**1U rack cable management panel**

**Who needs it and why**
- Installers and network staff who work on 19-inch cabinets. Patch cords hang in front of the equipment, hide the ports and snag when one is moved.
- They need a panel that takes up the slack of the cords beside a patch panel or switch and keeps it out of sight from the aisle.

**What it must do**
- Hold at least 20 cords of 6 mm, weighing about 25 N with their hanging lengths.
- Take in or release a cord without unplugging it.
- Serve equipment above and below. Ports spread over the middle 420 mm of the width; a cord should leave within 20 mm sideways of its port.
- Let cords with plugs up to 15 mm across pass to the back of the cabinet, within 20 mm of any place along the cord space.
- Open and close by hand, without tools, with no more than 80 N. It is opened about monthly for ten years.
- Stay shut when cords push outward with 15 N. No rattle when shut, and no more than 3 mm of total sideways travel.

**Fit**
- IEC 60297 / EIA-310, one unit: panel 482.6 x 43.65 mm in a 44.45 mm space; M6 screws in cage nuts, 465.1 mm apart across and 31.75 mm apart in height.
- Can face the aisle, or be turned to face into the cabinet between posts 450 mm apart.
- Stays inside its own unit when loaded, open or shut.
- At most 80 mm deep from the posts; at most 0.8 kg.

**Environment**
- Dry indoor cabinets. Black, with no edge that cuts a cord.

**Business**
- 50,000 a year. A cheap product, sold on price.
- We are a general sheet-metal firm: laser and turret cutting, press brakes, stamping presses, welding and powder coating. Plastic mouldings, extrusions, castings, turned parts and hardware can be bought in.

# The design

**What the rack leaves me**

The rack fixes the width, the height and the four screws. I choose what happens in the 80 mm in front of the posts. Cords must drop in sideways, leave up or down near their ports, pass to the back, and disappear from view. I design for 30 N of cords, a little over the 25 N asked.

Rings on a flat panel would be cheapest, but they leave the slack in view. A bought plastic slotted duct on a steel panel would hide it. With 2 mm walls, though, it loses 2 mm of inside height against 1 mm steel, doubles the floor, and needs a second material and rivets. I choose a channel folded from one sheet, with the panel as its floor and slotted walls above and below, closed by a second sheet piece. There is nothing to join.

The walls stand at the full 43.65 mm, so the inside height at the floor is 41.65 mm. They run almost straight for about 44 mm, giving roughly 1,800 mm² of cord space. At 40% fill that is 720 mm², or 25 cords of 28 mm² each. The whole product comes to 70 mm deep.

The channel is 432 mm long, which leaves 9 mm at each end between posts 450 mm apart. Its ends stand 16.5 mm from the screw centres, which leaves room for the screw heads and a driver. The ear holes are 10.5 x 7 mm, so an M6 screw has 2.25 mm of float each way across and 0.5 mm in height.

**Ways out for the cords**

Each wall has 16 slots, 10 mm wide at 26 mm pitch, with 16 mm fingers between them. Between slots, a port is at most 13 mm from a slot's centre. At the end of the 420 mm port field it is 15 mm. The slots start 11 mm from the panel's back face and have round roots.

To the back I cut three openings of 135 x 26 mm with half-round ends. The webs between them are 6.5 mm, so a 15 mm plug passes within 20 mm of any place along the channel. The price is a floor that twists easily. I accept that, because the same twist gives the closure part of its spring.

**Closing it without hinges or screws**

Screws need a tool, and thumbscrews or hinges add parts and joints. I let the cover snap over the fingers. It cannot wrap round straight walls: two more 1 mm sheets make 45.65 mm, over the 44.45 mm unit. So each finger slopes inward at 35 degrees to a neck and then turns out in a short lip. The cover has sloping shoulders and a 4 mm hook folded inward at 35 degrees behind the lips. Its folds are level with the panel's edges.

The middle lips stand 0.85 mm beyond the hook's edge. A lip that ended straight would meet the descending hook with its cut end and jam. Flaring the cover's mouth instead would need about 24.8 mm from mid-height: 21.2 for the widest lip, 0.8 for its free position, 0.5 for forming scatter, 1.3 for sag under the cords and 1 for the sheet. The unit gives 22.2 mm. So the lead-in goes on the fingers. Each middle lip turns inward again in a 7.5 mm nose at 35 degrees, whose end lies 3.8 mm below its crest. It has to gather 0.85 mm of catch, 0.8 of preload, 0.5 of forming scatter and an estimated 1.3 of sag under the cords, 3.45 mm in all.

The preload stops the rattle. The walls are formed square and the cover draws them in by 0.6 degrees. That is about 0.6 mm at the lips, and the paint adds 0.2. Half a degree of scatter takes 0.5 mm and leaves 0.3.

I estimate that a whole row yields at 13 N/mm and one end finger at 3 N/mm. Seated, a row presses with 0.8 x 13 = 10 N. To let the hook past, the middle lips move 1.65 mm (21 N) and the two end lips 1.4 mm further (8 N), about 30 N sideways. On a 35 degree ramp with friction 0.3 the push is 30 x tan(35 + 17) = 38 N for one edge. Both edges together take about twice that, right at the limit, so the cover is hooked on one row and pressed home on the other. On a full duct I estimate 54 N.

**Stopping the cover at the ends**

Friction alone holds the cover lengthwise with about 2 x 10 x 0.3 = 6 N, which a sleeve can overcome. So the four end fingers differ. Each carries a 5 mm wide nose that runs on to the inside of the cover's face and sets its depth. Beside it, past a 1 mm slit, is a straight tongue 7 mm wide. The tongue stands in a 12 mm window cut through the cover's fold, 1 mm from the window's outer end. The cover can therefore move 1 mm each way.

**One sheet thickness for everything**

I take 1 mm DC01 steel for both pieces. The sheet area is about 77,000 mm², so the mass is 77 cm³ x 7.85 = 0.6 kg. Stiffness goes with the cube of thickness. At 1.2 mm the 38 N for one edge becomes 66 N. With the 16 N that the cords add, a full duct takes about 82 N, just over the limit. At 0.8 mm the sag of 1.3 mm becomes 2.5, and the noses would have to gather 4.65 mm with a reach of 3.8. Aluminium at 1 mm has a third of the stiffness and sags three times as far.

**Making 50,000 a year**

There are eight folds in the body and four in the cover. On a brake that is at least 600,000 strokes a year, and the end lips have other angles than the middle ones. I put both pieces in progressive dies.

The body's coil is as wide as the panel, and bridges from ear to ear carry the pieces. Noses, necks and knees are bent first. The last station cuts the piece off and folds the walls round a horn. The finger tips close over that horn, so the piece slides off lengthwise. All bends have a 1 mm inside radius. Reliefs of 2.5 x 2.5 mm part the walls from the flat ears and reach 0.5 mm past the start of the bend.

The cover is carried by a rail on each side of its coil. Its hooks are bent before its shoulders.

Burrs go to the inside of the bends, except at the necks. Both pieces are brushed, degreased, phosphated and powder coated black, about 0.08 mm a face. Nothing is bought in for the product itself; screws and cage nuts belong to the rack.

**Assembly**

Gauge the ear holes and the width over the lips, and straighten any stray finger. Line up the windows with the end fingers, snap the cover on, check for rattle, and pack. In the rack: four cage nuts, four screws, cover off, cords in, cover on.

**Check against the brief**

- Cords: met, about 25 of 6 mm at 40% fill against 20 asked, dropped in sideways. At 30 N they load the lips with 12.5 N where a snap takes 30, so the webs see about 12.5 / 30 x 175 = 73 MPa, and DC01 yields at 140 or more.
- Out of sight from the aisle: met with the cover facing it. Turned round, missed: the three openings show the slack. They need a blank, which isn't in the model yet.
- Exit near the port: met, 15 mm at worst of the 20 allowed.
- Plugs to the back: met, 26 mm high openings, within 20 mm everywhere.
- Rack fit, either way round: met, 482.6 x 43.65 mm, 432 mm between the posts.
- Depth: met, 70 mm of 80. Mass: met, about 0.6 kg of 0.8.
- Sideways travel: met, 2 mm in total of the 3 allowed. The tongues stand only 0.4 mm into the windows, so a hard knock may ride over them. How hard a push they hold has still to be worked out.
- Hand force: to be tested. I estimate 40 N on, 54 N on a full duct and 30 N off, one edge at a time. High friction could take a full duct past 80 N.
- Staying shut against 15 N, and no rattle: to be tested.
- Ten years of monthly opening: to be tested. I estimate 175 MPa in the webs at each snap, and DC01 may yield at 140. I expect the first fittings to use up a little of the preload. Before release the body must change from DC01 to a steel with a guaranteed yield above 175 MPa.
- Inside its own unit: shut and unloaded, met at 43.8 mm with paint, as long as the screws sit centred in the height of their holes. Shut and loaded, to be tested, but I expect a miss: the cords press on the lips with 16 / tan(35 + 17) = 12.5 N, the two rows together give way by 12.5 / 26 = 0.5 mm, and only 0.3 mm is free. Open and loaded, missed: at 30 N the lower wall sags an estimated 1.0 mm at the knees and stands 0.7 mm into the next unit, and the tongues almost 1 mm. Before release the walls and the cover must come in by 2 mm above and below. That leaves 2.3 mm free for this sag, 0.4 of forming scatter at the knees and 0.5 of float at the screws, and still gives room for about 23 cords. Two things have to be worked out first. The tongues on the end fingers may take 1.3 + 0.5 + 0.5 = 2.3 mm, which leaves them nothing to spare. And the narrower cover needs something to guide it sideways as it comes off, because the tongues leave their windows within the first few millimetres. The model doesn't have this change yet: its walls and cover still stand at their full height.
- Black, for dry cabinets: met by the powder coat. No cutting edges: to be tested on painted pieces.
- Cheap: not costed. Coil, dies, presswork and coating have to be priced.

The thin webs and flat ears also mean that the open duct is no handle or shelf. A bare finger pushed with more than about 10 N may stay bent.

design.py (build123d, millimetres) builds the pieces and their assembly, and ends with product, the parts list, where each made piece names the folder of its shop programs. Its other words: bodies: what moves as one, the first standing still; joints: a tree, each at 0 in the pose drawn; holds_by: the pair that keeps a setting, or hand, or load; followers: pushed along until they touch; order: each copy with the way it comes from, and how far; show: about six seconds of the product at work; stands: false if it is held, hung or bolted down; mounted: what a wall, door or bench holds; comes_out: pulls right out; limbs: a latch, tab or flap that bends as part of its piece; carries: the load of its use; yearly: how many are made in a year; spec: the ratings, loads, sizes and flows of such a product; tools: tool points with their payload.

FILE: design.py
"""19-inch 1U cable duct: a slotted steel channel with rack ears, and a cover that snaps over its fingers."""

from math import cos, radians

from build123d import *


# Sheet
T = 1
BEND_R = 1  # inside, all bends
CORNER_R = 1
SMALL_R = 0.5  # least corner of a punch

# Plate and ears: IEC 60297 / EIA-310 panel, 19 inch, 1U, for M6 screws
PANEL_W, PANEL_H = 482.6, 43.65
HOLE_PITCH_X, HOLE_PITCH_Z = 465.1, 31.75
HOLE_L, HOLE_W = 10.5, 7
RELIEF_W, RELIEF_DEPTH = 2.5, 2.5
OPENINGS = 3
OPENING_L, OPENING_W = 135, 26
OPENING_PITCH = 141.5

# Finger walls
SLOTS = 16
SLOT_W = 10
SLOT_ROOT = 11  # from the plate's face
FINGER_W = 16
SLOPE_ANGLE = 35  # the fingers' slopes and middle noses, the cover's shoulders and hooks
WALL_PRELOAD = 0.6  # degrees by which the cover draws the square walls in: 0.8 mm at the lips with the paint

# Finger tips: a lip that presses on the cover's hook, then a nose that falls inward as its lead-in
LIP_ANGLE = 54  # the middle lips catch by 0.85, which the webs of the plate spring back from
END_LIP_ANGLE, END_LIP = 50, 8  # the end lips reach into the cover's folds
NOSE, NOSE_R = 7.5, 2  # long enough to gather a wall that sags under its cords
END_NOSE_W = 5  # the four end noses, square to their lips, run on to the cover's face and are its stop
SLIT = 1  # between nose and tongue, and as far below the nose's bend
TONGUE_W = 7
TONGUE_L = 1.7  # from the start of the nose's bend: the hook passes from the nose to its end without a step
SQUEEZE = 2.6  # degrees inward at which the tongues clear the hooks by 0.3

# Cover
DEPTH = 70
CREST_Y = 59  # the folds between shoulder and hook, level with the plate's edges
HOOK = 4
WINDOW_L = 12
WINDOW_ON_SHOULDER = 2.5  # from the crest
WINDOW_ON_HOOK = 2.3
COVER_TRAVEL = 40

MID_R, OUTER_R = BEND_R + T / 2, BEND_R + T
PITCH = FINGER_W + SLOT_W
DUCT_L = SLOTS * PITCH + FINGER_W
END_FINGER_X = SLOTS * PITCH / 2
INNER_L = DUCT_L - 2 * FINGER_W  # between the end fingers


def way(angle):
    return Vector(1, 0).rotate(Axis.Z, angle)


def meet(point, angle, other, other_angle):
    """Where two lines cross, each given by a point and its angle."""
    across = way(other_angle + 90)
    return point + way(angle) * (other - point).dot(across) / way(angle).dot(across)


def bend_corner(centre, angle, next_angle):
    """The corner between two legs that bend round a centre below them."""
    return meet(centre + way(angle + 90) * MID_R, angle, centre + way(next_angle + 90) * MID_R, next_angle)


# Corners of the section's upper half, (y, z) in the middle of the sheet
ROOT = Vector(T / 2, (PANEL_H - T) / 2)
CREST = bend_corner(Vector(CREST_Y, ROOT.Y - MID_R), SLOPE_ANGLE, -SLOPE_ANGLE)
BROW = meet(CREST, -SLOPE_ANGLE, Vector(DEPTH - T / 2, 0), 90)
HOOK_EDGE = CREST - way(SLOPE_ANGLE) * HOOK
SEAT = CREST - Vector(0, (OUTER_R + T / 2) / cos(radians(SLOPE_ANGLE)))  # centre of a bend that lies in the fold
END_CORNER = bend_corner(SEAT, END_LIP_ANGLE, END_LIP_ANGLE - 90)
END_TIP = meet(END_CORNER, END_LIP_ANGLE - 90, Vector(DEPTH - T - T / 2 * cos(radians(END_LIP_ANGLE)), 0), 90)
NECK = END_CORNER - way(END_LIP_ANGLE) * END_LIP
KNEE = meet(ROOT, -WALL_PRELOAD, NECK, -SLOPE_ANGLE)
CORNER = meet(NECK, LIP_ANGLE, bend_corner(SEAT, LIP_ANGLE, -SLOPE_ANGLE), SLOPE_ANGLE)  # its bend touches the hook
TIP = CORNER + way(-SLOPE_ANGLE) * NOSE
FINGER, END_FINGER = [ROOT, KNEE, NECK, CORNER, TIP], [ROOT, KNEE, NECK, END_CORNER, END_TIP]


def bent_section(corners, thickness=T):
    with BuildSketch(Plane.YZ) as section:
        with BuildLine():
            FilletPolyline(*corners, radius=MID_R)
        trace(line_width=thickness)
    return section.sketch


def channel_section(*corners):
    upper = bent_section([Vector(corners[0].X, 0), *corners])
    return upper + upper.mirror(Plane.XY)


def channel_end():
    """A length of channel with two end fingers; each lip ends in a nose and, beside it, a straight tongue."""
    bend_start = END_CORNER - way(END_LIP_ANGLE) * MID_R
    with BuildPart() as end:
        extrude(channel_section(*END_FINGER), END_NOSE_W)
        extrude(channel_section(ROOT, KNEE, NECK, bend_start - way(END_LIP_ANGLE) * SLIT), FINGER_W)
        with BuildSketch(Plane((END_NOSE_W, bend_start.X, bend_start.Y)).rotated((END_LIP_ANGLE, 0, 0))) as tongue:
            with Locations((0, -SLIT)):
                Rectangle(FINGER_W - END_NOSE_W, SLIT, align=Align.MIN)
            with Locations((SLIT / 2, 0)):
                SlotOverall(2 * SLIT, SLIT, rotation=90, mode=Mode.SUBTRACT)
            with Locations((SLIT, 0)):
                Rectangle(TONGUE_W, TONGUE_L, align=Align.MIN)
            beyond_slit = tongue.vertices().filter_by_position(Axis.X, SLIT / 2, FINGER_W)
            fillet(beyond_slit.filter_by_position(Axis.Y, -SMALL_R / 2, 2 * TONGUE_L), SMALL_R)
        upper_tongue = extrude(amount=T / 2, both=True)
        mirror(upper_tongue, Plane.XY)
    return end.part


def make_body():
    with BuildPart() as body:
        # Plate, walls and finger tips
        extrude(channel_section(*FINGER), INNER_L / 2, both=True)
        end = Pos(INNER_L / 2) * channel_end()
        add([end, end.mirror(Plane.YZ)])
        # Cable slots through both walls
        with BuildSketch():
            with Locations((0, SLOT_ROOT + DEPTH / 2)), GridLocations(PITCH, 0, SLOTS, 1):
                SlotOverall(DEPTH, SLOT_W, rotation=90)
        extrude(amount=PANEL_H, both=True, mode=Mode.SUBTRACT)
        # Round corners on the noses
        across = body.edges().filter_by(Plane.YZ).filter_by(GeomType.LINE)
        fillet([e for e in across for tip in (TIP, END_TIP) if abs(e.center().Y - tip.X) < 0.001], NOSE_R)
        # Ears, each parted from the walls by two bend reliefs
        with BuildSketch(Plane.XZ):
            RectangleRounded(PANEL_W, PANEL_H, CORNER_R)
            Rectangle(DUCT_L, PANEL_H, mode=Mode.SUBTRACT)
            with GridLocations(DUCT_L + RELIEF_W, PANEL_H, 2, 2):
                RectangleRounded(RELIEF_W, 2 * RELIEF_DEPTH, CORNER_R, mode=Mode.SUBTRACT)
        extrude(amount=-T)
        # Rack holes and cable openings
        with BuildSketch(Plane.XZ):
            with GridLocations(HOLE_PITCH_X, HOLE_PITCH_Z, 2, 2):
                SlotOverall(HOLE_L, HOLE_W)
            with GridLocations(OPENING_PITCH, 0, OPENINGS, 1):
                SlotOverall(OPENING_L, OPENING_W)
        extrude(amount=-T, mode=Mode.SUBTRACT)
    return body.part


def make_cover():
    # A window through the fold takes the tongue of an end finger, which stops the cover lengthwise
    with BuildPart() as window:
        fold = [CREST - way(SLOPE_ANGLE) * WINDOW_ON_HOOK, CREST, CREST + way(-SLOPE_ANGLE) * WINDOW_ON_SHOULDER]
        extrude(bent_section(fold, 2 * T), WINDOW_L / 2, both=True)
        fillet(window.edges().filter_by(lambda edge: abs(edge.length - 2 * T) < 0.001), SMALL_R)
    with BuildPart() as cover:
        # Face, shoulders and hooks
        extrude(channel_section(BROW, CREST, HOOK_EDGE), DUCT_L / 2, both=True)
        fillet(cover.edges().filter_by(Plane.YZ).group_by(Axis.Y)[0], SMALL_R)
        with GridLocations(2 * END_FINGER_X, 0, 2, 1):
            add([window.part, window.part.mirror(Plane.XY)], mode=Mode.SUBTRACT)
    return cover.part


if __name__ == "__main__":
    assembly = Compound(children=[
        Location((0, 0, PANEL_H / 2)) * make_body(),  # Body-1
        Location((0, 0, PANEL_H / 2)) * make_cover(),  # Cover-1
    ])

WALLS = {"upper fingers": 1, "lower fingers": -1}

product = {
    "name": "19-inch 1U cable duct with snap-on cover",
    "yearly": 50000,
    "pieces": {
        "Body": {"folder": "body", "material": "steel DC01", "finish": "black paint"},
        "Cover": {"folder": "cover", "material": "steel DC01", "finish": "black paint"},
    },
    "bodies": {"duct": ["Body-1"], "cover": ["Cover-1"]},
    # No finger is pressed by hand: the cover's hooks push them in, going on and coming off.
    # The plate twists with them, so one end finger takes 3 N a mm and a whole row only 13.
    "limbs": [{"name": name, "of": "Body-1",
               "box": [[-PANEL_W / 2, OUTER_R, min(0, side * PANEL_H)], [PANEL_W / 2, DEPTH, max(0, side * PANEL_H)]],
               "at": [0, OUTER_R, PANEL_H / 2 + side * ROOT.Y], "axis": [-side, 0, 0], "range": [0, SQUEEZE]}
              for name, side in WALLS.items()],
    "followers": [{"joint": name, "between": [name, "Cover-1"], "toward": -1} for name in WALLS],
    "joints": [{"name": "cover off", "type": "slide", "on": "duct", "moves": "cover",
                "at": [0, DEPTH, PANEL_H / 2], "axis": [0, 1, 0], "range": [0, COVER_TRAVEL],
                "comes_out": True, "holds_by": ["Body-1", "Cover-1"]}],
    "order": [{"put": ["Body-1"]}, {"put": ["Cover-1"], "from": [0, 1, 0], "travel": COVER_TRAVEL}],
    "show": [{"move": {"cover off": y}, "seconds": 1.5} for y in (NOSE, COVER_TRAVEL, NOSE, 0)],
    "stands": False,
    "mounted": ["Body-1"],
    "carries": [{"on": ["Body-1"], "newtons": 30}],  # patch cords, spread along the lower wall
    "spec": {"size": [PANEL_W, DEPTH, PANEL_H], "grams": 600, "mates": [["Body-1", "rack 19 1U"]],
             # The cover's swap, a snap with no release to press; the whole duct takes a screwdriver for the rack's four screws
             "swap": {"pull": [0, 1, 0], "grip": "Cover-1", "tools": False}},
}
